Hand-over note after the visit to the national mapping agency

The agency will tender for a fixed-wing survey drone that takes off and lands vertically. Its crews map rivers, forests and pipeline routes from clearings and gravel pull-ins, where there is no strip and no room for a launcher. The framework covers all regions and calls for 120 aircraft a year.

What they need:
- It carries a downward-looking camera of up to 1 kg. Theirs has a body of 84 × 56 mm, 48 mm high, and a lens, 50 mm across, that reaches 32 mm below it. One side has a 1/4-20 thread, the other two M3 threads. It needs 12 V and 6 W.
- It flies for 3 hours on one charge and covers at least 180 km of survey lines. Pictures are tagged to within 5 cm.
- Take-off mass stays under 10 kg with the full payload, which is the limit of their operating permit. Span is at most 2.5 m.
- For transport, no piece is longer than 1.6 m, so that it lies flat in their vans.
- One person gets it ready without tools. Crews share kit, so whatever comes off for transport must not go back in a place where it would endanger the flight.
- It lands on grass or gravel at up to 1 m/s.
- It works from -20 to +40 °C.
- The battery can be disconnected by hand, visibly and completely.
- Regional workshops must be able to change motors, electronics and control actuators with hand tools.

The tender will be scored against these points one by one, and each figure will be checked at acceptance. We should say openly where a figure still needs a flight test. How it is built, and by whom, is left to us.

---

**Three hours of flight, two minutes of hover**

Energy settles the layout. An aircraft of about 8 kg hovers on some 1.2 kW. Three hours of that is 3.7 kWh, or 14 kg of cells at 257 Wh/kg, and the whole aircraft may weigh 10 kg. So a wing must carry it, and hover is only for the two ends of the flight.

A tail-sitter needs the fewest drives, but it lands with its wing broadside to the wind. At 10 m/s, 0.42 m² of wing catches about 30 N, over a third of the weight. Tilting the lift rotors saves a motor, but their propellers suit hover. With 6.1 inches of pitch they would need 7,350 rpm merely to keep up with 19 m/s, which is the motor's no-load speed at 21.6 V. I choose four fixed lift rotors and a separate pusher.

The wing spans 2.2 m. At 19 m/s and 8.2 kg it works at a lift coefficient of 80 / (221 × 0.42) = 0.86. The battery is 21.6 V and 30 Ah, 648 Wh in 2.5 kg. I use 92% of it and take off 41 Wh for two minutes of hover, which leaves 555 Wh. That allows 185 W for three hours, all electronics included. With a drive efficiency of 0.65 it asks for a glide ratio near 14, which is a lot with four idle rotors in the wind.

The pusher has 14 inches on a thrust line 186 mm above the ground, so its tip clears by 8 mm. A 15 inch propeller has a radius of 190.5 mm and would strike.

On grass or stones 8 mm is too little, so the blades stand level whenever the pusher is armed but off. A magnet on the shaft's end and an encoder board in the firewall tell the controller where the yoke is. Even 10° out, the lower tip is 186 - 178 × sin 10° = 155 mm up. A blade of 15 g, centred some 62 mm from its pin, droops with 0.009 N m, or 0.05 N m in a landing at 6 g. The pins are therefore tightened until they turn at 0.1 N m.

**Rotors on a wing that comes off**

Each lift rotor carries 20.1 N. An 18 inch disc then needs 142 W ideally, or about 205 W at the shaft, which is 0.49 N m at 4,000 rpm. The 340 rpm/V motor is rated at 0.55 N m and gives 0.78 N m at its 28 A limit, so thrust can rise to about 1.6 times hover. Neighbouring rotors turn opposite ways. I lean them 3° outward, because the side force then helps their drag torque in yaw: 20.1 × sin 3° × 0.382 m adds 0.40 N m to each rotor's 0.49.

The rotors sit 382 mm ahead of and behind the middle, so their discs miss the wing in plan; the rear ones pass 16 mm behind the trailing edge. The arms unplug. Each has a turned 6061 spigot that carries the electrical plug, and a threaded collar draws it home by hand. At full thrust the joint takes 32 N × 0.29 m = 9.3 N m, at most 45 MPa in the thinnest ring of the spigot. An arm in the wrong socket would bring the aircraft down, so each has a second key at its own angle: 60, 95, 130 or 165°.

Front rotors at 30 N and rear ones at 10 N twist the wing with 7.6 N m a side. A nylon skin alone is soft for that. Two carbon spars, 80 mm apart, are therefore closed by 0.5 mm carbon plates into a torsion box, and carbon also crosses the tube that holds the arms. I estimate 26 Hz for the see-saw of this boom, to be tested.

In a 3 g pull-up the 18 × 16 mm joiner sees 47 N m at the wing root, 220 MPa. The 12 × 10 mm outer spar sees 25 N m where it leaves its bush, 285 MPa if the nylon carries none. Carbon tube takes 500 MPa or more. The wing slides onto its joiners, and a sprung pin drops into a 7075 tongue, with its knob under the hatch. Ringed screws hold the tailplane. Its halves are the same top and bottom, so a swapped half does no harm.

**Control surfaces**

At 25 m/s and full travel an aileron needs about 0.07 N m, with a hinge-moment coefficient of 0.3; elevator and rudder need less. The servos give 0.18 to 0.23 N m continuously at the surfaces. One servo drives both elevators through a steel coupler, so they cannot disagree, but its failure takes both. If it fails, the lift rotors take over: the autopilot is set to start them as soon as the pitch strays 10° from its command, to hold the pitch with them and to land. Elevators jammed at full travel pitch the aircraft with about 221 × 0.06 × 0.8 × 0.75 = 8 N m at 19 m/s, and two rotors at 32 N give 2 × 32 × 0.382 = 24 N m. The takeover needs a flight test. Each elevator stays on its tailplane half and plugs into a slotted crank.

**Thin skins at 120 a year**

Moulded carbon skins would be lightest, but they mean hand lay-up of every panel. Injection tools of this size suit far larger numbers. I form the body's halves and hatch in ASA, about 1 mm thick, in hollow tools. That asks for draft from the seam, and for separate strips and frames behind the seams and covers. Wings, tail and the other covers are sintered PA12 with skins of 0.8 to 1.5 mm, and the wings have most of their ribs built in. They need ways out for the powder and seams along the span. Bulkheads and trays are 3 mm birch plywood, laser-cut. The price is mass: I aimed at 7 kg and add up 8.2 kg with the full payload.

Nylon shrinks more than carbon. The outer spar is therefore bonded near the rotors only, and the outer wing slides on it. From 20 to -20 °C that is about 2.4 mm, and there is 3.5 mm of room.

**Standing on a bow and a fin**

Two sprung feet and a rubber shoe under the ventral fin carry the aircraft. The feet bear about 6.8 kg, or 3.4 J at 1 m/s, which I estimate, with the weight on top, as 190 N a foot. The 4 mm 7075 bow then reaches 360 MPa at its shoulder, against a yield near 500. The boom is the tighter case. I estimate 42 to 48 N at the shoe in a level landing and 74 N when the tail comes down 3° first. The boom should hold 78 N, thanks to two webs along the rear opening. Aircraft practice asks for 1.5 × 74 = 111 N, so it must be stiffened round that opening, at some cost in mass.

**Supply, leads and order of work**

All five motors at their limits draw 147 A; the pack gives 150 A behind a 200 A fuse. An anti-spark plug under the hatch is the disconnect; it is rated at 110 A, and 300 A for short peaks, so full power is for seconds only. A power board shares the current and makes 5, 7.4 and 12 V. Leads run inside the wings and arms, through contacts of 60 A at the root for 56 A, and 35 A at the arms for 28 A. Two hoses join the pitot tube to its sensor. The camera stands in a U-bracket on four rubber dampers over a window. For the 5 cm, an RTK satellite receiver sits under a cap in the back.

Bulkheads, sleeves, avionics tray and tail are laid into the right shell, and the left one closes over them. Each torsion box is built on the bench and slides into its wing from the root. Each latch is then set with its wing held home. Servos come out through screwed covers, a lift motor after four screws, and the electronics through the hatch and the rear panel.

**Against the tender**

- Payload of 1 kg: not shown yet. Hover takes 0.49 of 0.55 N m, or 0.50 with 0.2 kg more: under a tenth to spare on an estimate, so the torque must be measured on a stand. The 1.6-fold thrust leaves a modest reserve for gusts. The camera's body fits, and 12 W are there for its 6 W; where its threads lie is assumed, and the agency must confirm it.
- Three hours: to be tested. At 180 W it is 3.1 hours, a margin of 3%. Whether the glide ratio reaches 14 has to be worked out first, from the drag of each part. The stiffer boom and the battery's jacket eat into the margin: 0.2 kg more would take 180 × 0.2 / 8.2 = 4.4 W of the 5 W to spare.
- 180 km: to be tested with it; three hours at 19 m/s make 205 km, 25 of them for turns and transit.
- Tagging to 5 cm: to be tested. At 19 m/s that is 2.6 ms, so the camera must report each exposure; I have to ask whether theirs does.
- Mass: met, 8.2 of 10 kg by estimate.
- Span: met, 2.2 of 2.5 m.
- Longest piece: met, the body at 1.38 of 1.6 m.
- No tools, no dangerous mix-up: met within one aircraft. Another's wing latches only if its tongue lies within 0.6 mm, so tongues and latches must be set to one gauge. Whether one person manages it with ease is to be tested.
- Landing at 1 m/s: not met until the boom holds 111 N, and then to be tested, together with the pusher's level stop; tail-first leaves the boom only 5%. How thick the skin and the webs round its opening must be has to be worked out.
- -20 to +40 °C: not met yet; the spar has its room; battery capacity in the cold and the heat in motors and root contacts are to be tested. At -20 °C cells lose more than the 3% to spare, so the pack must start warm in an insulating jacket. How long it stays warm has to be worked out.
- Battery disconnect: met, both poles part in plain sight.
- Workshop repair: met for boards and tail servos, but open for the wing servos, the motors and their controllers, which have no plugs of their own and need a soldering iron. If the agency doesn't count that as a hand tool, plugs must be added. A new pusher motor also gets a magnet glued on its shaft. Nothing keys the yoke to that shaft, so after a change of pusher motor or propeller the controller's stop angle is set again, with the yoke held level.
- 120 a year: not shown; the hours of printing and bonding are still to be added up.

Air inlets and pods are open, so I claim no rain rating.

The model that follows doesn't have the stiffer boom and the warm pack yet. I won't release it before both are in.

design.py (build123d, millimetres) builds the pieces and their assembly, and ends with product, the parts list, where each made piece names the folder of its shop programs. Part 1 of 5:

FILE: design.py
"""Fixed-wing VTOL survey drone: four lift rotors, a tail pusher, two ailerons, elevator and rudder.

x runs to the right wing, y to the nose, z up; y = 0 lies midway between the rotors."""
import math
from bisect import bisect
from functools import cache
from itertools import accumulate

from build123d import *


# ---- Outer shape ----
THRUST_Z = 186
TAIL_END = -818
# y, half width, belly, back, height of the chine, fullness above and below it, swell of the belly under the nose
HULL = [
    (TAIL_END, 20, 166, 206, 186, 2, 2, 0),
    (-780, 21.5, 166, 206.5, 186, 2, 2.1, 0),
    (-720, 23.5, 166, 207.5, 186, 2, 2.2, 0),
    (-620, 28, 166, 212, 186, 2.1, 2.4, 0),
    (-500, 36, 166, 222.5, 187, 2.2, 2.7, 0),
    (-380, 48, 165.5, 242.5, 188, 2.3, 3, 0),
    (-260, 64.5, 165, 271, 189, 2.4, 3.3, 0),
    (-140, 83, 165, 302, 191, 2.4, 3.7, 0),
    (-40, 95, 165, 323, 192, 2.4, 4, 0),
    (50, 101, 166, 331, 193, 2.4, 4, 0),
    (135, 101, 168, 326, 194, 2.4, 3.8, 0),
    (175, 99, 169.5, 319.5, 194, 2.4, 3.6, 9),
    (230, 93.5, 171.5, 307, 194, 2.3, 3.2, 10),
    (310, 78, 175, 281, 194, 2.3, 2.7, 7),
    (380, 56, 179, 252.5, 195, 2.1, 2.3, 3),
    (430, 33, 183, 227.5, 195, 2, 2.1, 1),
    (460, 16, 187, 210, 195, 2, 2, 0),
    (472, 8, 190, 201.5, 195, 2, 2, 0),
    (477, 2.5, 193, 197, 195, 2, 2, 0),
]
DRAFT = math.tan(math.radians(1.2))  # back and belly fall away from the seam between the shells
CHINE_FLARE = 0.04  # share of the width by which the chine stands out from the domed back

# Lifting surfaces: station along the span, leading edge y, trailing edge y, thickness, leading edge height, trailing edge height
WING_CAMBER = 0.045
WING_ROOT, WING_CREASE = 112, 971
WING = [(WING_ROOT, 86.5, -146.5, 31, 201, 186.5), (WING_CREASE, 39, -117, 20.5, 205.5, 201)]
WING_TIP = [WING[1], (1015, 32, -118, 19.5, 206.5, 203), (1045, 17, -121, 17, 208.5, 206), (1070, -9, -127, 13.5, 211.5, 210.5), (1088, -46, -135, 9.5, 215.5, 215.5), (1097, -90, -141, 5.5, 219, 219), (1100, -128, -144, 2.6, 222, 222)]
ROOT_FAIRING = [(68, 99, -152, 44, 201, 186.5), (90, 94, -149, 38, 201, 186.5), (102, 89, -147, 33.5, 201, 186.5), WING[0]]
TAIL_ROOT = 28
TAIL_FAIRING = [(x, le, -815, t, THRUST_Z, THRUST_Z) for x, le, t in ((12, -660, 17), (21, -673, 13.5), (TAIL_ROOT, -682, 12.5))]
TAILPLANE = [(x, le, te, t, THRUST_Z, THRUST_Z) for x, le, te, t in (
    (TAIL_ROOT, -682, -815, 12.5), (42, -693, -815, 11.8), (68, -704, -815, 11), (97, -710, -814.5, 10.5), (188, -718, -814, 9.7),
    (279, -726, -814, 9), (300, -733, -815, 8.3), (316, -750, -818, 6.5), (325, -776, -821, 4.4), (329, -806, -823, 2.4))]
UPPER_FIN = [(z, le, te, t, 0, 0) for z, le, te, t in (
    (200, -612, -816, 13), (212, -649, -811, 11.5), (224, -676, -805, 10.5), (248, -711, -804, 8.5), (270, -738, -809, 7), (286, -763, -819, 5.5), (294, -785, -829, 4), (297, -806, -834, 2.4))]
SHOE_T, FILLET_TIP = 4, -296
VENTRAL_FIN = [(z, le, te, t, 0, 0) for z, le, te, t in (
    (SHOE_T, -756, -840, 8), (40, -711, -820, 9.5), (60, -680, -809, 10.5), (100, -603, -788, 13), (120, -545, -781, 15.5), (140, -468, -779, 19), (154, -391, -782, 22), (164, -290, -788, 24), (173, -215, -795, 25))]

ARM_X, ARM_Z, ARM_D = 388, 204, 28
ROTOR_Y, ROTOR_CANT = 382, 3  # the rotors lean outward
STUB_FRONT, STUB_REAR = 92, -137
# Blends between stub and wing: their radius, and where they run, as shares of the chord; those of the lower skin are negative
STUB_BLEND, STUB_BLEND_SPANS = 8, ((0.54, 0.975), (0.13, -0.97))
ARM_START = 20  # from the stub's end, past the collar
DECK = 18  # the motor's seat above the arm's axis
# Motor pod about the rotor's axis: y outward, half width, bottom, top, height of the widest line, fullness above and below
POD = [(-88, 14, -14, 14, 0, 2, 2), (-72, 14.2, -14, 14.3, 0, 2, 2), (-52, 15.5, -14.3, 15.2, 0.5, 2, 2), (-34, 19.5, -14.6, 17.6, 4, 2.4, 1.9), (-18, 25, -15, 23, 10, 3, 1.8), (0, 27.5, -15, 24, 12, 3.2, 1.8),
       (18, 25.5, -15, 23, 10, 3, 1.8), (32, 20, -14.6, 16.5, 3, 2.3, 1.9), (45, 14, -13, 8, -3, 2, 2), (53, 8.5, -10.5, 1.5, -5, 2, 2), (57, 2.5, -7, -3, -5, 2, 2)]

# Propeller blades: radius, chord, thickness, blade angle, how far the leading edge lies ahead of the blade's axis
LIFT_BLADE = [(7, 17, 5.5, 0, 8.5), (22, 19, 4.5, 13, 8.5), (45, 36, 3.6, 24, 9.5), (68, 47, 3.4, 22, 11), (110, 36, 2.8, 14, 10.5), (160, 25, 2, 9.5, 8), (205, 15, 1.4, 7.5, 5), (223, 9, 1.1, 7, 2), (228.5, 3.5, 0.8, 7, -1)]
# The pusher has 14 inches, the largest stock size whose upright blade clears the floor, by 8
PUSHER_BLADE = [(22, 10, 6, 10, 5), (36, 18, 5, 36, 8), (60, 32, 4.4, 38, 13), (85, 37, 3.8, 27, 14), (122, 29, 2.8, 19, 11), (156, 20, 1.8, 15, 8), (172, 12, 1.2, 13, 5), (177.8, 4, 0.8, 13, 1.5)]
ROTOR_ANGLE = {1: 136, -1: 45}  # where the blades stand on the right and the left
PUSHER_ANGLE = 3

# ---- Fuselage ----
SHELL_T, WALL, POD_WALL, FIN_WALL, SKIN = 1, 1.5, 1, 0.9, 0.8  # fuselage shells and their covers, tail boom, pods, fins, flying surfaces
SEAT, SEAM, GLUE = WALL + 0.1, 0.3, 0.15  # depth of the tail cover's seat; gap round a cover; glue line
BOND = SHELL_T + GLUE  # depth of the covers' ledges, and of the face of all that is bonded inside the shells, with an adhesive that fills 0.5
LEDGE, FRAME = BOND + SHELL_T, 2.9  # depth of the inside of ledges and seam strips, and of frames
STRIP = 7  # how far a seam strip laps each shell
HATCH_LEDGE, REAR_LEDGE, FRAME_LAP, TRIM_R = 7, 4, 5, 6  # how far the covers and the shells lap their frames
PLY = 3
TAIL_JOINT, TAIL_LAP = -480, 10  # a ring seam where the shells end
NOSE_BULKHEAD, MAIN_BULKHEAD, REAR_BULKHEAD = 320, 105, -104
ROOT_T = 1.5
BULKHEAD_TOP = 251.5
HATCH = [(-46, 257), (440, 257), (440, 380), (-46, 380)]  # covers in the side view: y, z
REAR_PANEL = [(-442, 216), (-132, 264), (-132, 350), (-442, 350)]
TAIL_COVER = [(-622, 145), (-524, 145), (-524, 200), (-622, 200)]
BELLY_PANEL = [(-62, -96), (62, -96), (72, 78), (-72, 78)]  # in plan: x, y
LEDGE_JOINT = 5  # the hatch's ledge comes in two lengths, which the printer takes
FRAME_WEB_T, FRAME_CLEAR = 2, (28, 100)  # the rear frame's webs, and the width between them at the panel's rear and front
REAR_SCREWS = [(-146, 270), (-287, 247), (-426, 225)]
TAIL_COVER_SCREWS = [(y, z) for z in (149, 196) for y in (-528, -618)]
BELLY_SCREWS = [(-60, 69), (-22, 70), (22, 70), (60, 69), (-16, -88), (16, -88)]
LATCH_AT, LATCH_SEAT, LATCH_Z, LATCH_TRAVEL, KNOB_SLOT = (-30, 300), 1.2, -4, 5.5, 3.2
HATCH_TONGUE_Y, HATCH_PLAY = 340, 0.2
CAP_Y, CAP_D, CAP_RISE, CAP_EDGE = -76, 46, 2.5, 2
AERIAL_Y, AERIAL_HOLE = -114, 6.5
SATELLITE, SATELLITE_SEAT, SATELLITE_THREAD = (40, 0, 11), -17, 4  # its base lies this far under the crown
# From the receiver's middle: aft, across. Posts and lead lie off the middle, so that the compass fits one way round only
SATELLITE_SCREWS, SATELLITE_POSTS, SATELLITE_LEAD = [(0, 14), (0, -14)], [(6, 26), (6, -26)], (10, 0)
RECEIVER_TRAY, RECEIVER_TRAY_AFT, RECEIVER_LEAD_HOLE = (28, 64), 6, 9
CHINE_SEAMS, CHINE_SEAM = [(109, (174, 202)), (-99, (171, 186))], (1, 0.3)  # grooves round the chine: y and span of z; width, depth
PITOT_Z, PITOT_TIP, PITOT_D, PITOT_L = 244, 458, 4, 84
PITOT_BUSH, NOSE_WEB, SEAM_RELIEF = (378, 410), (452, 453.5), (3, 0.2)
# Air for the pusher's controller comes in beside the fin's root, and leaves behind the ring seam and through the motor
INLET_AT, OUTLET_AT, VENT = (17, -366), (17, -500), (7, 26)
PILOT_D, SCREW_HOLE, INSERT_D = 1.7, 2.4, 4  # for 2.2 thread-forming screws and M3 inserts

# this bow is bent at six times its thickness
LEG_T, LEG_R, LEG_TOP, LEG_HALF, LEG_HOLE = 4, 24, 167.5, 71, 4.5
LEG_Y, FOOT_Y = (112, 139), (154, 170)
LEG_ANGLE, FOOT_FLAT, PAD_T = 58, 13, 3
LEG_SCREWS = [(x, sum(LEG_Y) / 2) for x in (-42, -14, 14, 42)]
LEG_SEAT, KEEL_WEB_X, KEEL_TOP, BULKHEAD_FOOT = (148, 29), 55, 215, (48, 66, 175)  # the foot: from x, to x, height
HARD_POINT_Z, HARD_POINT = 174, (96, 11, 5)

# ---- Trays and equipment ----
BATTERY_TRAY_Z, AVIONICS_TRAY_Z = 183, 178
BATTERY_TRAY_SCREWS = [(x, y) for y in (160, 255) for x in (-52, 52)]
AVIONICS_TRAY_SCREWS = [(-36, -150), (36, -150), (-24, -392), (24, -392)]
BATTERY, BATTERY_Y, BATTERY_R = (90, 196, 66), 214, 8
CLEAT, CLEAT_SCREW_X = (50, 9, 8), 18  # the stop behind the battery
CLEAT_Y = BATTERY_Y - BATTERY[1] / 2 - CLEAT[1] / 2
STRAP_Y, STRAP_W, STRAP_T = (184, 232), 20, 1.2
BOARD, BOARD_CORNER, BOARD_Y, BOARD_HOLES, STANDOFF = (84, 70, 1.6), 3, 61, 30.5, 8
# Screw terminals and plugs of the power board, from its middle
BOARD_PADS = {"battery +": (37, 25), "battery -": (37, 8), "right +": (37, -8), "right -": (37, -25), "left +": (-37, -8), "left -": (-37, -25), "pusher +": (-37, 8), "pusher -": (-37, 25)}
TERMINAL_HOLE, TERMINAL_PAD, TERMINAL_D, TERMINAL_H = 5.6, 9, 8, 5  # M4 terminals stand on the board, so that no laminate is clamped
TERMINAL_SPIGOT, TERMINAL_WASHER = (TERMINAL_HOLE - 0.2, 1.4), (9, 4.3, 1)
LUG_W, LUG_T, LUG_REACH, LUG_H = 9, 1, 8.5, 9  # ring lugs whose barrels stand upright
LUG_BARRELS = {8: (7, 4.5), 12: (4.4, 2.7), 14: (3.8, 2.2)}  # by the wire's gauge: outside, bore
GUARD_WALL, GUARD_PLAY = 1.2, 0.3
BOARD_PLUGS = {"autopilot": (14.5, 4), "ailerons": (9, -5), "tail servos": (9, -27), "payload": (3, 17)}
MAIN_PLUG_AT, MAIN_PLUG = (76, 216), (16, 31, 20)  # on the main bulkhead: x, z
SWITCH_AT, BUZZER_AT, PANEL_SEAT = (-22, 12), (22, 12), 2.2  # in the belly panel: x, y; depth of their seats
CAMERA_Y, CAMERA, CAMERA_Z, LENS_D = -35, (84, 56, 48), 204, 50
WINDOW_D, WINDOW_T, WINDOW_Z = 50, 2, 166.2
DAMPERS = [(x, CAMERA_Y + y) for x in (-32, 32) for y in (-27, 27)]
DAMPER_Z, DAMPER_H = 173, 8
BELLY_RIB_X, BELLY_RIB_Y, BELLY_RIB_T, BELLY_RIB_TOP = 46, (-81, -67.5, -2.5, 62), 1.5, (180, 176)  # ribs along and across the belly panel
BRACKET_T, BRACKET_R, BRACKET_TAB, BRACKET_CORNER = 2, 2, 40, 5
TRIPOD_Z, TRIPOD_HOLE, TRIPOD_RIM = 226, 6.6, 12  # for a 1/4-20 tripod screw
STEADY_Z, STEADY_Y, STEADY_HOLE, STEADY_RIM, STEADY_THREAD = 214, (-13, 13), 3.6, 7, 5  # for two M3 screws in the camera's other side
BRACKET_Z, BRACKET_EDGE = DAMPER_Z + DAMPER_H, CAMERA[0] / 2 - BRACKET_R
# The bracket's two cheeks: side, height of the holes above its base, rim over them, their y and diameter
BRACKET_CHEEKS = [(1, TRIPOD_Z - BRACKET_Z, TRIPOD_RIM, (0,), TRIPOD_HOLE), (-1, STEADY_Z - BRACKET_Z, STEADY_RIM, STEADY_Y, STEADY_HOLE)]
AUTOPILOT, AUTOPILOT_Y, AUTOPILOT_PAD = (44, 84, 16), -202, 4
RADIO, RADIO_AT, RECEIVER, RECEIVER_AT = (30, 54, 11), (6, -286), (20, 38, 8), (8, -350)
PUSHER_ESC, PUSHER_ESC_Y, LIFT_ESC, LIFT_ESC_Z = (26, 58, 10), -434, (6, 34, 17), -9
SINK_W, SINK_T, SINK_FINS, SINK_PITCH, SINK_FIN = 32, 1.5, 6, 4.2, (1, 10)
ESC_PLATE, ESC_PLATE_X, ESC_PLATE_Z = (38, 27.8, 1), -3.5, -12  # stands in grooves under the lift motor
AIRSPEED, AIRSPEED_AT = (24, 18, 8), (-77, 220)
CABLE_TIES, TIE_W, TIE_T, TIE_GAP, TIE_SLOT = [(-30, -250), (-14, -360)], 2.5, 1, 6, 2.5  # on the pusher's leads

# ---- Wing ----
PANEL_JOINT, TIP_JOINT = 491, 862  # seams in lengths that the printer takes, the first at the aileron's inner end
SPAR_Y, SPAR_Z, REAR_Y, REAR_Z = 8, 207.5, -72, 202.5  # the undersides of both spars lie level
MAIN_JOINER, REAR_JOINER = (18, 16, 650), (8, 6, 460)  # outside, bore, length
MAIN_SLEEVE, REAR_SLEEVE = (20, 18.1, 2 * WING_ROOT), (10, 8.1, 2 * WING_ROOT)
INNER_SPAR, REAR_SPAR, OUTER_SPAR = (20, 18.1, 253), (10, 8.1, 290), (12, 10, 658)
BUSH_X, BUSH_L = 325.5, 39.5
SPAR_SLIDE = 3.5  # the outer spar is bonded in its bush and the stub tube only; the nylon slides on it, and shrinks by this much at -30 C
JOINER_STOP = (8, 0, 8)  # in the rear spar
# Two carbon plates close both spars into a torsion box, from the root to the rotors' boom
BOX_X, BOX_RIBS = (WING_ROOT + PLY, WING_ROOT + INNER_SPAR[2]), 4
BOX_LAP, BOX_T = 3, 0.5  # the plates reach this far past the spars' middles
BOX_PLATE = (BOX_X[1] - BOX_X[0], SPAR_Y - REAR_Y + 2 * BOX_LAP, BOX_T)
BOX_FLOOR = SPAR_Z - INNER_SPAR[0] / 2
BOX_SLOPE = 2 * math.degrees(math.atan((SPAR_Z - REAR_Z) / (SPAR_Y - REAR_Y)))
BOX_SEAT = (50, 5)  # four at each end of the box, over and under the spars; their bonds take the nylon's pull in heat and cold
INNER_RIBS, OUTER_RIBS, RIB_T = (180, 232, 300, 366, 409), (537, 584, 630, 677, 723, 770, 816), 1
TIP_RIBS, STUB_RELIEFS = (898, 934), ((-112, -82), (-62, -10), (24, 66))  # the stub tube is bonded at its ends and at the spars
REAR_WEB_Y, DOWEL_Y, ROOT_WINDOW_Y, ROOT_WINDOW = -86, -72, -47, (28, 12)
PLUG_Y, PLUG_Z, ROOT_PLUG, PLUG_COLLAR = 46, 205, (26, 12, 12), (31, 17, 4)
TONGUE_Y, TONGUE_Z, TONGUE = -22, BOX_FLOOR, (118, 10, 3)
TONGUE_END, TONGUE_SCREWS, TONGUE_TIP, TONGUE_RAMP = 60, (141, 169), 0.4, 25  # the ramp lifts the plunger
PLUNGER_X, PLUNGER_HOLE, PLUNGER_THREAD = 70, 5.2, (8, 1)  # the 4 mm pin drops in 0.6 before the wing is home
LATCH_BLOCK, LATCH_SCREW_Y, SHELF_Z = (14, 34, 20), 12, TONGUE_Z - 0.2
LATCH_CORNER, LATCH_SLOT = 3, (TONGUE[1] + 0.8, TONGUE[2] + 0.4)
LATCH_HOLE, LATCH_WASHER = 5.5, (9, 3.2, 0.8)  # the block shifts 1.25 each way on its M3 screws, and is set with the wing home
SADDLE_SHELF, SADDLE_WALL, SADDLE_FLANGE, SADDLE_TIE = (17, 2), 1.2, 20, 4
SADDLE_X, SADDLE_Z = 80, (173, BULKHEAD_TOP)  # where its frames end; they pass over the belly frame on the way in
AILERON_Y, AILERON_LUGS, END_GAP = -90, (515, 730, 940), 0.8
HINGE_D = 1.5
SERVO_COVER = [(444, -55), (PANEL_JOINT + 20, -55), (PANEL_JOINT + 20, 1), (444, 1)]
SERVO_COVER_SCREWS = [(x, y) for x in (448.5, 486) for y in (-3.5, -51)]
WING_SERVO = (PANEL_JOINT - 7.5, -18, 207)

# ---- Tail ----
TAIL_JOINER, TAIL_JOINER_Y = (6, 4, 370), -738
TAIL_SLEEVE, TAILPLANE_SLEEVE = (7, 6.05, 2 * TAIL_ROOT), (7, 6.05, TAIL_JOINER[2] / 2 - TAIL_ROOT)
CATCH_X, CATCH_Y, CATCH_L, CATCH_SHOULDER, CATCH_TONGUE = 22.5, -700, 7, (6, 13), (13, 12, 3)
CATCH_Z = THRUST_Z + CATCH_TONGUE[2] / 2  # the screw's shoulder clamps the tongue, and lifts the ring clear of the boom
ELEVATOR_Y, ELEVATOR_END, ELEVATOR_NOSE = -785, 292, 2.6
ELEVATOR_LUG_X, ELEVATOR_LUG_D, ELEVATOR_LUG_W, ELEVATOR_PIN_D, PIN_HOLE = 50, 4.8, 4, 2, 2.05
ELEVATOR_BUSH = (3, 2.04, ELEVATOR_LUG_W)
COUPLER_D, COUPLER_L, COUPLER_FLAT, COUPLER_END, COUPLER_BUSH = 3, 66, 0.5, 5, (4.5, 3.03, 5)
CRANK_R, CRANK_T, CRANK_TAIL, CRANK_X = 12, 5, 2.2, TAIL_ROOT + 0.2  # each elevator's pin plugs into a crank on the coupler
CRANK_SLIDE, CRANK_LEAD = 0.6, 0.5  # the pin finds its place in a radial slot, this far each way; the slot's lead-in
CRANK_L = CRANK_R + CRANK_SLIDE + CRANK_TAIL
LEVER_R, LEVER_T, LEVER_X, LEVER_HUB, LEVER_BORE = 11, 6, 3, 5, 3.02
RUDDER_FOOT, RUDDER_SWEEP, RUDDER_Z, RUDDER_HORN_Z = (0, -778, 41), 30, (41, 157), 151
RUDDER_GAP = 1.6  # its level ends rise and fall as it swings about the swept hinge
RUDDER_LUGS, RUDDER_LUG, RUDDER_FLOAT = (20, 108), 6, 0.15  # along the hinge; the upper lug takes the pushrod's thrust between two bushes
RUDDER_BUSH, RUDDER_FLANGE = (3, 1.55, 2), (4.5, 0.5)
FIN_SPAR_FOOT, FIN_SPAR_SWEEP, FIN_SPAR_L = (0, -778, SHOE_T), 37, 205
RUDDER_SERVO, ELEVATOR_SERVO = (0, -603, 161), (-8, -560, 183.2)
FIREWALL_D, FIREWALL_L, FIREWALL_LIP, FIREWALL_SCREW_Z = 35.9, 11, 1.5, 7
PUSHER_HOLES, PUSHER_TURN = [(9.5, 0), (-9.5, 0), (0, 12.5), (0, -12.5)], 22.5  # the motor is turned, so that its windows lie between the firewall's screws
YOKE_T, YOKE_W, BACKPLATE_T, PUSHER_STUD = 9, 11, 2, 21
SHAFT_MAGNET, ENCODER = (6, 0, 2.5), (12, 14, 1)  # the board bridges the firewall's bore between the motor's screws, 0.7 from the magnet
SPINNER_D, SPINNER_L, SPINNER_TIP, SPINNER_ARC = 40, 46, 6.4, 75
SPINNER_BORES, SPINNER_SEAT = ((35, 10), (30, 19.5), (20, 28)), 32  # diameter, depth
SPINNER_HOLE, SPINNER_SLOT = (2.8, 5), (YOKE_W + 0.4, YOKE_T + 0.3)

# ---- Servos and links ----
SERVO, SERVO_AXIS, SERVO_EAR_Z, SERVO_HOLES = (30, 10, 29.5), 6, -8, (9, -27)
SERVO_LUG_Z, SERVO_LUG = -15, (7, 1.5)  # the flat lugs of the servos that are screwed down from the side
LONG_ARM, SHORT_ARM, ARM_TOP = 20, 11, 4
BALL_D, BALL_H, SOCKET_REACH = 4.8, 6, 7
HORN_T, HORN_R = 2, 19

# ---- Arm joint, along the arm from the stub's end: inside ----
TUBE_D, TUBE_BORE, SHANK_D = 25, 23, 22.9
SOCKET_BACK, SOCKET_FLANGE, SOCKET_FACE, SOCKET_FLOOR, SOCKET_BORE = -26, 2, 11, -12.6, 19
WAIST_D, WAIST = 18.5, (-13.5, -20)  # between the socket's two bonded lengths
THREAD_D, THREAD_PITCH, RELIEF_D, RELIEF_W = 26, 1, 24.5, 2
PILOT_BORE, PILOT_Z, SPIGOT_PLAY = 17, -4, 0.08  # the bore steps down where the stub's screws enter
PLUG_D, PLUG_SEAT_D, STUB_PLUG_L, ARM_PLUG_L, STUB_SCREW_Z = 14, 12, 12, 17, -7
PLUG_GAP = 0.6  # between the two inserts, so that the joint seats on the spigot's flange alone
ARM_PLUG_BACK = SOCKET_FLOOR + PLUG_GAP + ARM_PLUG_L
# Two keys enter their slots 8.8 from home, before the collar's thread (7.8) and the contacts (5.4).
# One stands upright; the other's angle differs from arm to arm, so that each arm fits its own socket only.
KEY_D, KEY_HOLE, KEY_Z, PLUG_KEY_Z = 2, 2.05, 3.2, SOCKET_FLOOR - STUB_PLUG_L + 1.5
KEY_CODES = {"front right": 60, "front left": 95, "rear right": 130, "rear left": 165}
RIVET_D, RIVET_HOLE, RIVET_Z = 2.4, 2.5, 42  # through arm, tube and spigot: it sets the rotor's lean while the glue cures
GROMMET = (13, 11, 6.5)  # where the leads pass the stub tube
SPIGOT_D, SPIGOT_TIP, SPIGOT_FLANGE_D, SPIGOT_FLANGE, SPIGOT_END, SPIGOT_BORE = SOCKET_BORE - SPIGOT_PLAY, -11, 24.8, 14, 55, 20
LAND_D = 23.6  # the collar's lip turns on it, and the arm's tube stops against it
GROOVE_D, GROOVE_Z, GROOVE_W = 16.5, -2.4, 2.2
COLLAR_D, COLLAR_Z, COLLAR_LIP_D = 30, (3.2, 18), LAND_D + 0.15
CORD, LOCK_RING_D = 1.5, 25  # the collar squeezes an O-ring by a fifth, which keeps it from shaking loose
TUBE_END = -50  # of the arm's tube, from the rotor's axis
MOTOR_PLATE_D, MOTOR_PLATE_T, MOTOR_PCD = 42, 2, 25
DECK_T, DECK_SLOT, MOTOR_BUSH, MOTOR_FLANGE = 2.4, 8, 4.5, (7, 0.6)  # the pod's deck is clamped between the motor plate and the flanges of four bushes
MOTOR_BUSH_L = DECK_T - 0.3  # shorter than the thinnest sintered deck: the flange beds in before the bush meets the plate
PROP_HUB_D, PROP_HUB_T, PROP_PLATE_T, PROP_HOLES = 19, 5.5, 1.5, 12
# Outrunners: bell, height to the propeller's seat, stator, its stack, shaft, bearing, circlip groove
LIFT_MOTOR = dict(bell=52, high=20, stator=46, stack=8, shaft=4, bearing=9, groove=3.2, windows=0)
PUSHER_MOTOR = dict(bell=40, high=34, stator=33, stack=20, shaft=5, bearing=13, groove=4, windows=45)
MOTOR_BASE_T, BEARING_W = 3.5, 4

FAR = 1500
UP = (Align.CENTER, Align.CENTER, Align.MIN)
DOWN = (Align.CENTER, Align.CENTER, Align.MAX)
CUT = Mode.SUBTRACT


# ======== Lofted forms ========
def fair(rows, count, spread=4):
    """Rows at even steps, on curves that pass through the given ones and never overshoot them."""
    steps = [math.hypot(b[0] - a[0], max(abs(v - u) for u, v in zip(a[1:spread], b[1:spread]))) for a, b in zip(rows, rows[1:])]
    rates = [[(v - u) / h for u, v in zip(a, b)] for a, b, h in zip(rows, rows[1:], steps)]
    slopes = [rates[0], *([2 * p * q / (p + q) if p * q > 0 else 0 for p, q in zip(a, b)] for a, b in zip(rates, rates[1:])), rates[-1]]
    starts, out = [0, *accumulate(steps)], []
    for i in range(count):
        s = i * starts[-1] / (count - 1)
        k = min(bisect(starts, s) - 1, len(steps) - 1)
        t, h = (s - starts[k]) / steps[k], steps[k]
        out.append(tuple((1 + 2 * t) * (1 - t) ** 2 * a + t * (1 - t) ** 2 * h * p + t * t * (3 - 2 * t) * b + t * t * (t - 1) * h * q
                         for a, b, p, q in zip(rows[k], rows[k + 1], slopes[k], slopes[k + 1])))
    return out


def row_at(rows, station):
    """The row at any station, on the straight line between its neighbours."""
    k = min(max(bisect([row[0] for row in rows], station), 1), len(rows) - 1)
    t = (station - rows[k - 1][0]) / (rows[k][0] - rows[k - 1][0])
    return tuple(a + (b - a) * t for a, b in zip(rows[k - 1], rows[k]))


def inset_rows(rows, wall):
    """The rows of a rounded body, moved in by a wall that is measured square to its skin."""
    out = []
    for k, row in enumerate(rows):
        a, b = rows[max(k - 1, 0)], rows[min(k + 1, len(rows) - 1)]
        width, low, high = (wall * math.hypot(1, (b[i] - a[i]) / (b[0] - a[0])) for i in (1, 2, 3))
        out.append((row[0], row[1] - width, row[2] + low, row[3] - high, *row[4:]))
    return [row for row in out if min(row[1], row[4] - row[2], row[3] - row[4]) > 1]


def half_section(row, count):
    """Points (x, z) at even steps down the right side of a rounded body, from its back to its belly."""
    _, half, low, high, mid, n_above, n_below, *swell = row
    fine, lean = [], half * DRAFT * len(swell)
    for k in range(401):
        across, up = math.sin(k * math.pi / 400), math.cos(k * math.pi / 400)
        n = n_above if up > 0 else n_below
        x, h = abs(across) ** (2 / n), abs(up) ** (2 / n)
        if up > 0:
            flare = CHINE_FLARE * min((half - 19) / 30, 1) if swell and half > 19 else 0
            fine.append((half * x * (1 - flare + flare * math.exp(-(h / 0.22) ** 2)), mid + (high - mid - lean * x) * h))
        else:
            fine.append((half * x, mid - (mid - low - lean * x) * h - sum(swell) * max(1 - (x / 0.85) ** 2, 0) ** 2))
    run = [0, *accumulate(map(math.dist, fine, fine[1:]))]
    spots = [(bisect(run, s := run[-1] * k / count) - 1, s) for k in range(1, count)]
    inner = [tuple(a + (b - a) * (s - run[i]) / (run[i + 1] - run[i]) for a, b in zip(fine[i], fine[i + 1])) for i, s in spots]
    return [(0, fine[0][1]), *inner, (0, fine[-1][1])]


def rounded_body(rows, count):
    """A smooth solid along y through the rows, the same left and right."""
    wires = []
    for row in rows:
        points = half_section(row, count)
        step, lean = math.dist(points[0], points[1]), DRAFT * (len(row) > 7)
        wires.append(Wire([Edge.make_spline([Vector(side * x, row[0], z) for x, z in points], [Vector(side, 0, -lean) * step, Vector(-side, 0, -lean) * step],
                                            parameters=list(range(count + 1)), scale=False) for side in (1, -1)]))
    return Solid.make_loft(wires)


@cache
def hull(depth=0.0):
    """The fuselage's body, or all that lies deeper than depth under its skin."""
    rows = [*fair(HULL, 56)[:-1], row_at(fair(HULL, 300), HULL[-1][0] - max(depth, 2 * depth - SHELL_T))]
    return rounded_body(inset_rows(rows, depth), 18)


def foil_point(row, u, side, camber=0.0, depth=0.0):
    """(y, height) at the share u of the chord, on the upper (1) or lower (-1) side of a NACA four-digit section, depth under its skin."""
    _, le, te, thick, le_z, te_z = row

    def skin(v):
        half = 5 * thick * (0.2969 * math.sqrt(v) - 0.126 * v - 0.3516 * v ** 2 + 0.2843 * v ** 3 - 0.1036 * v ** 4) + 0.45 * v
        arch = camber * (le - te) * (1 - ((v - 0.45) / (0.45 if v < 0.45 else 0.55)) ** 2)
        return Vector(le + (te - le) * v, le_z + (te_z - le_z) * v + arch + side * half)

    way = (skin(min(u + 1e-4, 1)) - skin(max(u - 1e-4, 0))).normalized()
    point = skin(u) + Vector(-way.Y, way.X) * side * depth
    return point.X, point.Y


def foil(row, camber=0.0, depth=0.0, span=(0, 1), upright=False):
    """The outline of a section over a span of its chord. Wings run along x; upright ones, the fins, along z."""
    first, last = map(math.sqrt, span)
    shares = [(first + (last - first) * k / 12) ** 2 for k in range(13)]
    place = (lambda y, h: Vector(h, y, row[0])) if upright else (lambda y, h: Vector(row[0], y, h))
    upper, lower = ([place(*foil_point(row, u, side, camber, depth)) for u in shares] for side in (1, -1))
    way = lambda a, b, c: (b - a) * 2 - (c - a) / 2
    starts, ends = [way(*upper[:3]), way(*lower[:3])], [Edge.make_line(upper[-1], lower[-1])]
    if first:
        ends.append(Edge.make_line(upper[0], lower[0]))
    else:
        upper[0] = lower[0] = (upper[0] + lower[0]) / 2
        starts = [(upper[1] - lower[1]) / 2, (lower[1] - upper[1]) / 2]
    return Wire([*(Edge.make_spline(points, [start, -way(*points[:-4:-1])], parameters=list(range(13)), scale=False) for points, start in zip((upper, lower), starts)), *ends])


def surface(rows, count=0, **section):
    """A wing, tailplane or fin through its rows: straight between two, or faired through count sections."""
    return Solid.make_loft([foil(row, **section) for row in (fair(rows, count, 3) if count else rows)])


def pod(reach, depth=0.0):
    """An arm with its motor pod, about the rotor's axis; the arm runs back along -y for reach."""
    rows = [(-reach, *POD[0][1:]), *POD]
    return rounded_body(inset_rows(fair(rows, round((reach + 70) / 8)), depth), 10)


def blade(rows, hand):
    """One blade along x. With hand 1 it lifts toward +z when it turns anticlockwise."""
    wires = []
    for radius, chord, thick, angle, lead in fair(rows, 14, 2):
        section = foil((radius, lead, lead - chord, max(thick - 0.3, 0.6), 0, 0), camber=0.03 * min(angle / 7, 1)).rotate(Axis.X, angle)
        wires.append(section if hand > 0 else section.mirror(Plane.XZ))
    return Solid.make_loft(wires)


# ======== Plain forms and places ========
def block(x=(-FAR, FAR), y=(-FAR, FAR), z=(-FAR, FAR)):
    x, y, z = sorted(x), sorted(y), sorted(z)
    return Solid.make_box(x[1] - x[0], y[1] - y[0], z[1] - z[0], Plane((x[0], y[0], z[0])))


def rod(d, a, b):
    way = Vector(b) - Vector(a)
    return Solid.make_cylinder(d / 2, way.length, Plane(a, z_dir=way))


def peg(at, d, z0, z1):
    """A cylinder on the z axis of a plane."""
    return Solid.make_cylinder(d / 2, z1 - z0, at.offset(z0))


def cross_rod(d, y, z, x0, x1):
    return rod(d, (x0, y, z), (x1, y, z))


def prism(corners, radius, grow, plane, depth):
    """A cover's outline with round corners, grown all round and drawn out from a plane."""
    with BuildSketch() as outline:
        Polygon(*corners, align=None)
        if grow:
            offset(amount=grow, kind=Kind.INTERSECTION)
        fillet(outline.vertices(), radius + grow)
    return Solid.extrude(plane * outline.face(), plane.z_dir * depth)


def hatch_prism(grow):
    return prism(HATCH, 22, grow, Plane.YZ.offset(-130), 260)


def rear_prism(grow):
    return prism(REAR_PANEL, 13, grow, Plane.YZ.offset(-130), 260)


def tail_cover_prism(grow):
    return prism(TAIL_COVER, 4, grow, Plane.YZ.offset(-60), 58)


def belly_prism(grow):
    return prism(BELLY_PANEL, 12, grow, Plane.XY.offset(150), 33)


def servo_cover_prism(grow):
    return prism(SERVO_COVER, 4, grow, Plane.XY.offset(185), 19)


def opening(plane, at, size, radius, depth):
    """A round-cornered rectangle, a slot or a round hole, drawn out from a plane."""
    with BuildSketch() as outline:
        with Locations(at):
            if min(size) > 2 * radius:
                RectangleRounded(*size, radius)
            elif size[0] == size[1]:
                Circle(size[0] / 2)
            else:
                SlotOverall(max(size), min(size), rotation=90 * (size[1] > size[0]))
    return Solid.extrude(plane * outline.face(), plane.z_dir * depth)


def on_skin(body, outside, way):
    """The plane that touches a body where a ray from outside meets it; its z points out and its x aft."""
    point, normal = min(body.find_intersection_points(Axis(outside, way)), key=lambda hit: (hit[0] - Vector(outside)).length)
    normal = normal if normal.dot(Vector(way)) < 0 else -normal
    return Plane(point, x_dir=Vector(0, -1, 0) + normal * normal.Y, z_dir=normal)


def on_side(side, y, z, body=None):
    return on_skin(body or hull(), (side * 200, y, z), (-side, 0, 0))


@cache
def rear_screws():
    return [on_side(side, y, z) for side in (1, -1) for y, z in REAR_SCREWS]


@cache
def on_belly(x, y):
    return on_skin(hull(), (x, y, 0), (0, 0, 1))


def belly_screws():
    return [on_belly(x, y) for x, y in BELLY_SCREWS]


@cache
def tail_cover_screws():
    return [on_side(-1, y, z, hull() if z > THRUST_Z else ventral_fin()) for y, z in TAIL_COVER_SCREWS]


@cache
def servo_cover_screws():
    return [on_skin(wing(), (x, y, 0), (0, 0, 1)) for x, y in SERVO_COVER_SCREWS]


@cache
def latch_places():
    return [on_side(side, *LATCH_AT) for side in (1, -1)]


@cache
def crown(y):
    """The plane that lies on the seam along the back."""
    at = on_skin(hull(), (0.01, y, 500), (0, 0, -1))
    return Plane((0, y, at.origin.Z), x_dir=(0, -at.z_dir.Z, at.z_dir.Y), z_dir=(0, at.z_dir.Y, at.z_dir.Z))


def under_receiver(spots):
    """Planes on the satellite receiver's base."""
    return [Plane(crown(CAP_Y).location * Pos(*spot, SATELLITE_SEAT)) for spot in spots]


@cache
def wing(depth=0.0):
    rows = [row_at(WING, WING_ROOT - 1), row_at(WING, WING_CREASE + 1)] if depth else WING
    return surface(rows, camber=WING_CAMBER, depth=depth, span=(0.012, 0.94) if depth else (0, 1))


@cache
def ventral_fin(depth=0.0):
    rows = [(z + depth, *section) for z, *section in VENTRAL_FIN]  # its room is raised, since the leading edge lies nearly level
    return surface(rows, 18, upright=True, depth=depth, span=(0.025, 0.86) if depth else (0, 1))


@cache
def tailplane(depth=0.0):
    if depth:
        return surface(TAILPLANE[:-2], 24, depth=depth, span=(0.03, 0.9))
    return surface(TAILPLANE, 28)


def wing_height(x, y, side):
    """The height of the wing's upper (1) or lower (-1) skin."""
    row = row_at(WING, x)
    return foil_point(row, (row[1] - y) / (row[1] - row[2]), side, WING_CAMBER)[1]


def wing_middle(x, y):
    return (wing_height(x, y, 1) + wing_height(x, y, -1)) / 2


def mirrored(part):
    with BuildPart() as left:
        add(part.solid().mirror(Plane.YZ), clean=False)
    return left.part


def tilted(part, tilt):
    """A long piece as it lies in the printer, where it takes the least room."""
    with BuildPart() as nested:
        add(part.solid().transform_shape(Matrix(tilt.wrapped.Transformation())), clean=False)
    return nested.part


def facing(origin, z_dir, x_dir=None):
    return Plane(origin, x_dir=x_dir, z_dir=z_dir).location


def reflect(place):
    """The same place on the left side, for a piece that is its own mirror image across its y."""
    plane, flip = Plane(place), lambda v: Vector(-v.X, v.Y, v.Z)
    return facing(flip(plane.origin), flip(plane.z_dir), flip(plane.x_dir))


def both(*places):
    return [*places, *(reflect(place) for place in places)]


AILERON_TILT = {side: Rot(0, -side * 48, 0) * Pos(-side * PANEL_JOINT, 0, -SPAR_Z) for side in (1, -1)}
REAR_FRAME_TILT = Rot(-9, 0, 0)
AILERON_ENDS = [Vector(x, AILERON_Y, wing_height(x, AILERON_Y, 1) - 2.4) for x in (PANEL_JOINT, WING_CREASE)]
AILERON_HINGE = Plane(AILERON_ENDS[0], x_dir=(0, 1, 0), z_dir=AILERON_ENDS[1] - AILERON_ENDS[0])
RUDDER_HINGE = Plane(RUDDER_FOOT, x_dir=(1, 0, 0), z_dir=(0, math.sin(math.radians(RUDDER_SWEEP)), math.cos(math.radians(RUDDER_SWEEP))))
FIN_SPAR = Plane(FIN_SPAR_FOOT, x_dir=(1, 0, 0), z_dir=(0, math.sin(math.radians(FIN_SPAR_SWEEP)), math.cos(math.radians(FIN_SPAR_SWEEP))))
FIREWALL = Plane((0, TAIL_END, THRUST_Z), x_dir=(1, 0, 0), z_dir=(0, 1, 0))
FIREWALL_SCREWS = [Plane(FIREWALL.location * Rot(0, 0, angle) * Pos(SPINNER_D / 2 - 0.1, 0, FIREWALL_SCREW_Z) * Rot(0, 90, 0)) for angle in (45, 135, 225, 315)]
STUBS = {1: Plane((ARM_X, STUB_FRONT, ARM_Z), x_dir=(0, 0, 1), z_dir=(0, 1, 0)), -1: Plane((ARM_X, STUB_REAR, ARM_Z), x_dir=(0, 0, 1), z_dir=(0, -1, 0))}
STUB_SCREWS = [Plane(stub.origin + stub.z_dir * STUB_SCREW_Z + Vector(way) * (ARM_D / 2 - 0.1), z_dir=way) for stub in STUBS.values() for way in ((1, 0, 0), (-1, 0, 0), (0, 0, 1))]
# The inner faces of the torsion box's plates, which touch both spars: each plane lies midway between them, and its z points out
BOX_BELOW = Plane((sum(BOX_X) / 2, (SPAR_Y + REAR_Y) / 2, BOX_FLOOR), x_dir=(1, 0, 0), z_dir=(0, 0, -1))
BOX_ABOVE = Plane(Pos(sum(BOX_X) / 2, (SPAR_Y + REAR_Y) / 2, (SPAR_Z + REAR_Z) / 2) * Rot(BOX_SLOPE, 0, 0)).offset((INNER_SPAR[0] + REAR_SPAR[0]) / 4)
# Arms: name, side, end, hand of the propeller; neighbours turn opposite ways, so that their torques cancel
ROTORS = [("front right", 1, 1, 1), ("front left", -1, 1, -1), ("rear right", 1, -1, -1), ("rear left", -1, -1, 1)]
RIVET_ANGLES = {name: side * end * ROTOR_CANT for name, side, end, _ in ROTORS}
REACH = {end: ROTOR_Y - abs(STUBS[end].origin.Y) - ARM_START for end in (1, -1)}
MOTOR_HOLES = [(MOTOR_PCD / 2 * math.cos(a), MOTOR_PCD / 2 * math.sin(a)) for a in map(math.radians, (45, 135, 225, 315))]
TONGUE_SEATS = [Plane((x, TONGUE_Y, wing_height(x, TONGUE_Y, -1) + 0.3), z_dir=(0, 0, -1)) for x in TONGUE_SCREWS]
AILERON_HORN = Plane((PANEL_JOINT + 2.5, AILERON_Y, AILERON_ENDS[0].Z), x_dir=(0, 1, 0), z_dir=(1, 0, 0))
RUDDER_HORN = Plane((0, RUDDER_FOOT[1] + (RUDDER_HORN_Z - RUDDER_FOOT[2]) * math.tan(math.radians(RUDDER_SWEEP)), RUDDER_HORN_Z + HORN_T), x_dir=(0, 1, 0), z_dir=(0, 0, -1))


# ======== Fuselage ========
def hollowed(outside, rooms, fittings):
    """A shell: the rooms are taken out of its outside, except where the fittings stand."""
    for room in rooms:
        box = room.bounding_box(optimal=False)
        outside = outside.cut(room.cut(*(fitting for fitting in fittings if box.overlaps(fitting.bounding_box(optimal=False)))))
    return outside


def insert_holes(places, top):
    return [rod(INSERT_D, (x, y, top + 1), (x, y, top - 6)) for x, y in places]


def root_fairing(depth=0.0, span=(0, 1)):
    """The stub that meets the right wing."""
    return surface(ROOT_FAIRING, 6, camber=WING_CAMBER, depth=depth, span=span)


# The right shell's openings, each as plane, middle, size, corner radius and depth
SIDE, BELOW, ABOVE = Plane.YZ.offset(60), Plane.XY.offset(150), Plane.XY.offset(225)
OPENINGS = {
    "main sleeve": (SIDE, (SPAR_Y, SPAR_Z), (MAIN_SLEEVE[0] + GLUE,) * 2, MAIN_SLEEVE[0], 60),
    "root socket": (SIDE, (PLUG_Y, PLUG_Z), (PLUG_COLLAR[0] + 1, PLUG_COLLAR[1]), TRIM_R + 0.5, 60),
    "rear sleeve": (SIDE, (REAR_Y, REAR_Z), (REAR_SLEEVE[0] + GLUE,) * 2, REAR_SLEEVE[0], 60),
    "wing tongue": (SIDE, (TONGUE_Y, TONGUE_Z + TONGUE[2] / 2), (TONGUE[1] + 9, 7), 7, 60),
    "leg seat": (BELOW, (0, LEG_SCREWS[0][1]), (LEG_SEAT[0] + 2 * GLUE, LEG_SEAT[1] + 2 * GLUE), TRIM_R + 0.5, 29),
    "air inlet": (BELOW, INLET_AT, VENT, VENT[0], 29),
    "receiver cap": (ABOVE, (0, CAP_Y), (CAP_D, CAP_D), CAP_D, 110),
    "aerial": (ABOVE, (0, AERIAL_Y), (AERIAL_HOLE, AERIAL_HOLE), AERIAL_HOLE, 110),
    "pitot bush": (ABOVE, (0, PITOT_BUSH[1] - 14), (10, 30), 10, 40)}


def shell_opening(name, grow=0.0):
    plane, at, size, radius, depth = OPENINGS[name]
    return opening(plane, at, [v + 2 * grow for v in size], radius + grow, depth)

def chine_seams():
    width, depth = CHINE_SEAM
    return [block((60, 120), (y - width / 2, y + width / 2), z) - hull(depth) for y, z in CHINE_SEAMS]


@cache
def make_right_shell():
    with BuildPart() as shell:
        add(hull() & block((GLUE / 2, 150), (TAIL_JOINT + GLUE, 500), (100, 400)))
        add(hull(SHELL_T), mode=CUT)
        add([hatch_prism(0), rear_prism(0), belly_prism(0), *map(shell_opening, OPENINGS)], mode=CUT)
        add(chine_seams(), mode=CUT)
    return shell.part


def make_left_shell():
    return mirrored(make_right_shell())


@cache
def make_right_fairing():
    """Bonded on the shell's side; it carries both sleeves and the root socket's collar."""
    inside = block(x=(0, WING_ROOT - ROOT_T))
    room = (root_fairing(FIN_WALL, (0.012, 0.93)) - hull(-1.1)).fuse(root_fairing(4, (0.03, 0.85))) & inside
    sleeves = ((MAIN_SLEEVE[0], SPAR_Y, SPAR_Z), (REAR_SLEEVE[0], REAR_Y, REAR_Z))
    width, high, thick = PLUG_COLLAR
    with BuildPart() as fairing:
        add(hollowed(root_fairing(), [room], [*(cross_rod(d + 2.4, y, z, 60, 120) for d, y, z in sleeves),
                                              opening(Plane.YZ.offset(WING_ROOT - thick), (PLUG_Y, PLUG_Z), (width + 2.6, high + 2.6), 3, thick)]))
        add(hull(-GLUE), mode=CUT)
        add([cross_rod(d + GLUE, y, z, 60, 120) for d, y, z in sleeves], mode=CUT)
        add([opening(SIDE, (PLUG_Y, PLUG_Z), (width + GLUE, high + GLUE), 2, 60),
             opening(SIDE, (TONGUE_Y, SHELF_Z + LATCH_SLOT[1] / 2), (LATCH_SLOT[0] + 0.8, LATCH_SLOT[1] + 0.6), 0.3, 60)], mode=CUT)
    return fairing.part


def make_left_fairing():
    return mirrored(make_right_fairing())


def make_socket_collar():
    """Lets the root socket float, so that the joiners and not the contacts take the wing's loads."""
    with BuildPart() as collar:
        with BuildSketch():
            RectangleRounded(*PLUG_COLLAR[:2], 2)
            RectangleRounded(*ROOT_PLUG[:2], 1, mode=CUT)
        extrude(amount=PLUG_COLLAR[2])
    return collar.part


def make_fin_fillet():
    """The ventral fin's long root, bonded over the seam in the belly; filler runs its tip out."""
    with BuildPart() as fin:
        add(ventral_fin() & block(y=(TAIL_JOINT, FILLET_TIP)))
        add(ventral_fin(FIN_WALL), mode=CUT)
        add(hull(-GLUE), mode=CUT)
    return fin.part


def make_air_duct():
    """A ramp behind a flush inlet; x runs aft, and z = 0 lies on the inside of the skin."""
    width, length = VENT
    with BuildPart() as duct:
        with BuildSketch(Plane.XZ):
            Polygon((-length / 2 - 5, 0), (length / 2, 0), (length / 2, -7), (-length / 2 - 5, -0.8), align=None)
        extrude(amount=width / 2 + 1.5, both=True)
        with BuildSketch(Plane.XZ):
            Polygon((-length / 2, 0), (length / 2, 0), (length / 2, -6), align=None)
        extrude(amount=width / 2, both=True, mode=CUT)
    return duct.part


def lining(patch):
    """A patch that is bonded to the inside of the skin."""
    return (patch & hull(BOND)) - hull(LEDGE)


def burr_room(y):
    """A shallow groove along the seam, for the burr of the shells' sawn edges."""
    width, depth = SEAM_RELIEF
    return block((-width / 2, width / 2), y, (150, 270)) - hull(BOND + depth)


def hatch_ledge(length):
    """It ties both shells across their seam."""
    with BuildPart() as ledge:
        add(lining((hatch_prism(FRAME_LAP) - hatch_prism(-HATCH_LEDGE)) & block(y=length)))
        add(burr_room((NOSE_BULKHEAD, NOSE_WEB[1])), mode=CUT)
    return ledge.part


def make_hatch_arch():
    return hatch_ledge((-FAR, LEDGE_JOINT))


def make_hatch_rail():
    return hatch_ledge((LEDGE_JOINT + GLUE, FAR))


def make_rear_frame():
    """Two webs keep the long edges of the opening from buckling when the fin's shoe lands."""
    right = [(width / 2, y) for width, (y, _) in zip(FRAME_CLEAR, REAR_PANEL)]
    with BuildPart() as webs:
        add(rear_prism(FRAME_WEB_T - REAR_LEDGE))
        with BuildSketch():
            Polygon(*right, *((-x, y) for x, y in reversed(right)), align=None)
        extrude(amount=FAR, mode=CUT)
    with BuildPart() as frame:
        add((rear_prism(FRAME_LAP) - rear_prism(-REAR_LEDGE) - (hull(LEDGE) - webs.part)).fuse(*(peg(at, 9, -7.5, 0) for at in rear_screws())) & hull(BOND))
        add([peg(at, PILOT_D, -12, 0) for at in rear_screws()], mode=CUT)
    return tilted(frame.part, REAR_FRAME_TILT)


def seam_strip(y, z):
    """Both shells lap onto these strips, which butt against the bulkheads and so place them."""
    return block((-STRIP, STRIP), y, z)


def make_nose_strip():
    """Runs round the nose from the bulkhead to the hatch, and carries the pitot tube's bush."""
    start, end = PITOT_BUSH
    with BuildPart() as strip:
        add(seam_strip((NOSE_BULKHEAD + PLY + GLUE, NOSE_WEB[1]), (150, HATCH[0][1] - FRAME_LAP - GLUE)) & hull(BOND))
        add(burr_room((NOSE_BULKHEAD, NOSE_WEB[1] + 1)), mode=CUT)
        add(shell_opening("pitot bush", -GLUE) & hull())
        add(hull(LEDGE) & block(y=(0, NOSE_WEB[0])), mode=CUT)
        add(Solid.make_cone(4.5, 3, end - start, Plane((0, start, PITOT_Z), z_dir=(0, 1, 0))))
        add(rod(PITOT_D + 0.1, (0, start - 1, PITOT_Z), (0, end + 10, PITOT_Z)), mode=CUT)
    return strip.part


def bearer(places, top, web_top):
    """Two posts with a web between them, standing on the belly across its seam."""
    (x, y), _ = places
    web = block((-x, x), (y - 0.6, y + 0.6), (150, web_top))
    return web.fuse(*(rod(8, (x, y, 150), (x, y, top)) for x, y in places), block((-x, x), (y - 3, y + 3), (150, top)) - hull(FRAME)) & hull(BOND)


def make_keel():
    """The leg's seat and the bearers of the battery's tray. A landing pushes it against the main bulkhead and the tray, and shears its frame along the shells' sides."""
    x, y, frame_y = HARD_POINT[0] / 2 + 0.3, LEG_SCREWS[0][1], BATTERY_TRAY_SCREWS[0][1]
    back, (foot_from, foot_to, foot_z) = MAIN_BULKHEAD + PLY / 2 + GLUE, BULKHEAD_FOOT
    frame = block(y=(frame_y - 0.6, frame_y + 0.6), z=(150, KEEL_TOP)) - (hull(9) & block(z=(BATTERY_TRAY_Z, 400)))
    webs = [block((side * KEEL_WEB_X - 0.75, side * KEEL_WEB_X + 0.75), (back, frame_y), (150, BATTERY_TRAY_Z)) for side in (1, -1)]
    feet = [block((side * foot_from, side * foot_to), (MAIN_BULKHEAD - 4, LEG_Y[0]), (150, foot_z + 2)) for side in (1, -1)]
    with BuildPart() as keel:
        add(lining(block((-80, 80), (back, frame_y), (150, 181)).fuse(block(y=(frame_y - 10, frame_y + 10), z=(150, KEEL_TOP)), seam_strip((frame_y, NOSE_BULKHEAD - GLUE), (150, 181)))))
        add(shell_opening("leg seat", -GLUE) & block(z=(LEG_TOP, 177)))
        add(frame.fuse(*webs, *feet) & hull(BOND))
        add([bearer(BATTERY_TRAY_SCREWS[k:k + 2], BATTERY_TRAY_Z, BATTERY_TRAY_Z) for k in (0, 2)])
        add(block((-x, x), (LEG_Y[0] + 0.5, LEG_Y[1] - 0.5), (HARD_POINT_Z, 190)), mode=CUT)
        add([block((-x, x), (y + way * 6, y + way * 13), (LEG_TOP + 1.5, 190)) for way in (1, -1)], mode=CUT)
        add(block(y=(back - PLY - 2 * GLUE, back), z=(foot_z, 190)), mode=CUT)
        add([rod(LEG_HOLE, (x, y, 160), (x, y, HARD_POINT_Z + 1)) for x, y in LEG_SCREWS], mode=CUT)
        add(insert_holes(BATTERY_TRAY_SCREWS, BATTERY_TRAY_Z), mode=CUT)
    return keel.part


BEARER_JOINT = -270


def avionics_bearer(places, length):
    """Its web is low, so that the cooling air passes under the tray."""
    with BuildPart() as piece:
        add(bearer(places, AVIONICS_TRAY_Z, 170))
        add(lining(seam_strip(length, (150, 181))))
        add(insert_holes(places, AVIONICS_TRAY_Z), mode=CUT)
    return piece.part


def make_front_bearer():
    return avionics_bearer(AVIONICS_TRAY_SCREWS[:2], (BEARER_JOINT, REAR_BULKHEAD - PLY / 2 - GLUE))


def make_rear_bearer():
    return avionics_bearer(AVIONICS_TRAY_SCREWS[2:], (TAIL_JOINT + TAIL_LAP + GLUE, BEARER_JOINT - GLUE))


def make_belly_frame():
    strip = seam_strip((BELLY_PANEL[-1][1], MAIN_BULKHEAD - 4 - GLUE), (150, 181))
    with BuildPart() as frame:
        add((belly_prism(6).fuse(strip) - belly_prism(-5) - hull(FRAME)).fuse(*(peg(at, 9, -8, 0) for at in belly_screws())) & hull(BOND))
        add([peg(at, INSERT_D, -7, 0) for at in belly_screws()], mode=CUT)
    return frame.part


def make_receiver_ring():
    """The cap's seat, with the seam strip of the back and two posts for the receiver's tray, which comes out through the hatch."""
    at = crown(CAP_Y)
    with BuildPart() as ring:
        seat = peg(at, CAP_D + 5, -7.5, 2).fuse(*(peg(post, 8, 0, -SATELLITE_SEAT) for post in under_receiver(SATELLITE_POSTS)))
        add(seat.fuse(seam_strip((REAR_PANEL[1][0] + FRAME_LAP + GLUE, CAP_Y), (280, 340)) - hull(LEDGE)) & hull(BOND))
        add([peg(at, CAP_D - 4, -9, 3), peg(crown(AERIAL_Y), AERIAL_HOLE - 0.4, -9, 3), hatch_prism(FRAME_LAP + GLUE)], mode=CUT)
        add([peg(post, INSERT_D, -1, 6) for post in under_receiver(SATELLITE_POSTS)], mode=CUT)
    return ring.part


def make_receiver_tray():
    """The receiver stands on it; x runs aft."""
    with BuildPart() as tray:
        with BuildSketch():
            with Locations((RECEIVER_TRAY_AFT, 0)):
                RectangleRounded(*RECEIVER_TRAY, 10)
            with Locations(*SATELLITE_SCREWS, *SATELLITE_POSTS):
                Circle(1.7, mode=CUT)
            with Locations(SATELLITE_LEAD):
                Circle(RECEIVER_LEAD_HOLE / 2, mode=CUT)
        extrude(amount=PLY)
    return tray.part


def make_latch_saddle():
    """The centre section: a frame at each sleeve spreads the wing's lift over both shells, which in turn place the shelves of the latches."""
    (width, thick), (low, high) = SADDLE_SHELF, SADDLE_Z
    inner, sleeves = PLUNGER_X - width / 2, ((MAIN_SLEEVE[0], SPAR_Y, SPAR_Z), (REAR_SLEEVE[0], REAR_Y, REAR_Z))
    posts = [(PLUNGER_X, TONGUE_Y + way * LATCH_SCREW_Y) for way in (1, -1)]
    with BuildPart() as saddle:
        for d, y, z in sleeves:
            with BuildSketch(Plane.XZ.offset(-y)):
                Polygon((inner, z - d / 2), (SADDLE_X, low), (WING_ROOT, low), (WING_ROOT, high), (SADDLE_X, high), (inner, z + d / 2), align=None)
            extrude(amount=SADDLE_WALL / 2, both=True)
            add(block((inner, WING_ROOT), (y - SADDLE_FLANGE / 2, y + SADDLE_FLANGE / 2), SADDLE_Z) - hull(LEDGE))
            add(cross_rod(d + 0.2 + 2 * SADDLE_WALL, y, z, inner, WING_ROOT))
        add(hull(BOND), mode=Mode.INTERSECT)
        add(block((inner, inner + width), (REAR_Y, SPAR_Y), (SHELF_Z - thick, SHELF_Z)))
        add([rod(8, (x, y, SHELF_Z - 8), (x, y, SHELF_Z - 1)) for x, y in posts])
        add(cross_rod(MAIN_SLEEVE[0] + 0.2 + 2 * SADDLE_WALL, SPAR_Y, SPAR_Z, 0, inner) & block(z=(0, BOX_FLOOR + SADDLE_TIE)))
        add([cross_rod(d + 0.2, y, z, -1, WING_ROOT) for d, y, z in sleeves], mode=CUT)
        add([*insert_holes(posts, SHELF_Z), rod(7, (PLUNGER_X, TONGUE_Y, SHELF_Z - 4), (PLUNGER_X, TONGUE_Y, SHELF_Z + 1))], mode=CUT)
        mirror(about=Plane.YZ)
    return saddle.part


def rudder_room(nose, gap):
    """All that lies behind the rudder's hinge line, with a cone of the given radii round that line."""
    behind = RUDDER_HINGE.location * block((-20, 20), (-150, 0), (-80, 160))
    cone = Solid.make_cone(*nose, 160, RUDDER_HINGE.offset(-12))
    return behind.fuse(cone) & block(z=(RUDDER_Z[0] + gap, RUDDER_Z[1] - gap))


def rudder_lug(s):
    return peg(RUDDER_HINGE, 5, s - RUDDER_LUG / 2, s + RUDDER_LUG / 2).fuse(RUDDER_HINGE.location * block((-1.5, 1.5), (0, 6.5), (s - RUDDER_LUG / 2, s + RUDDER_LUG / 2)))
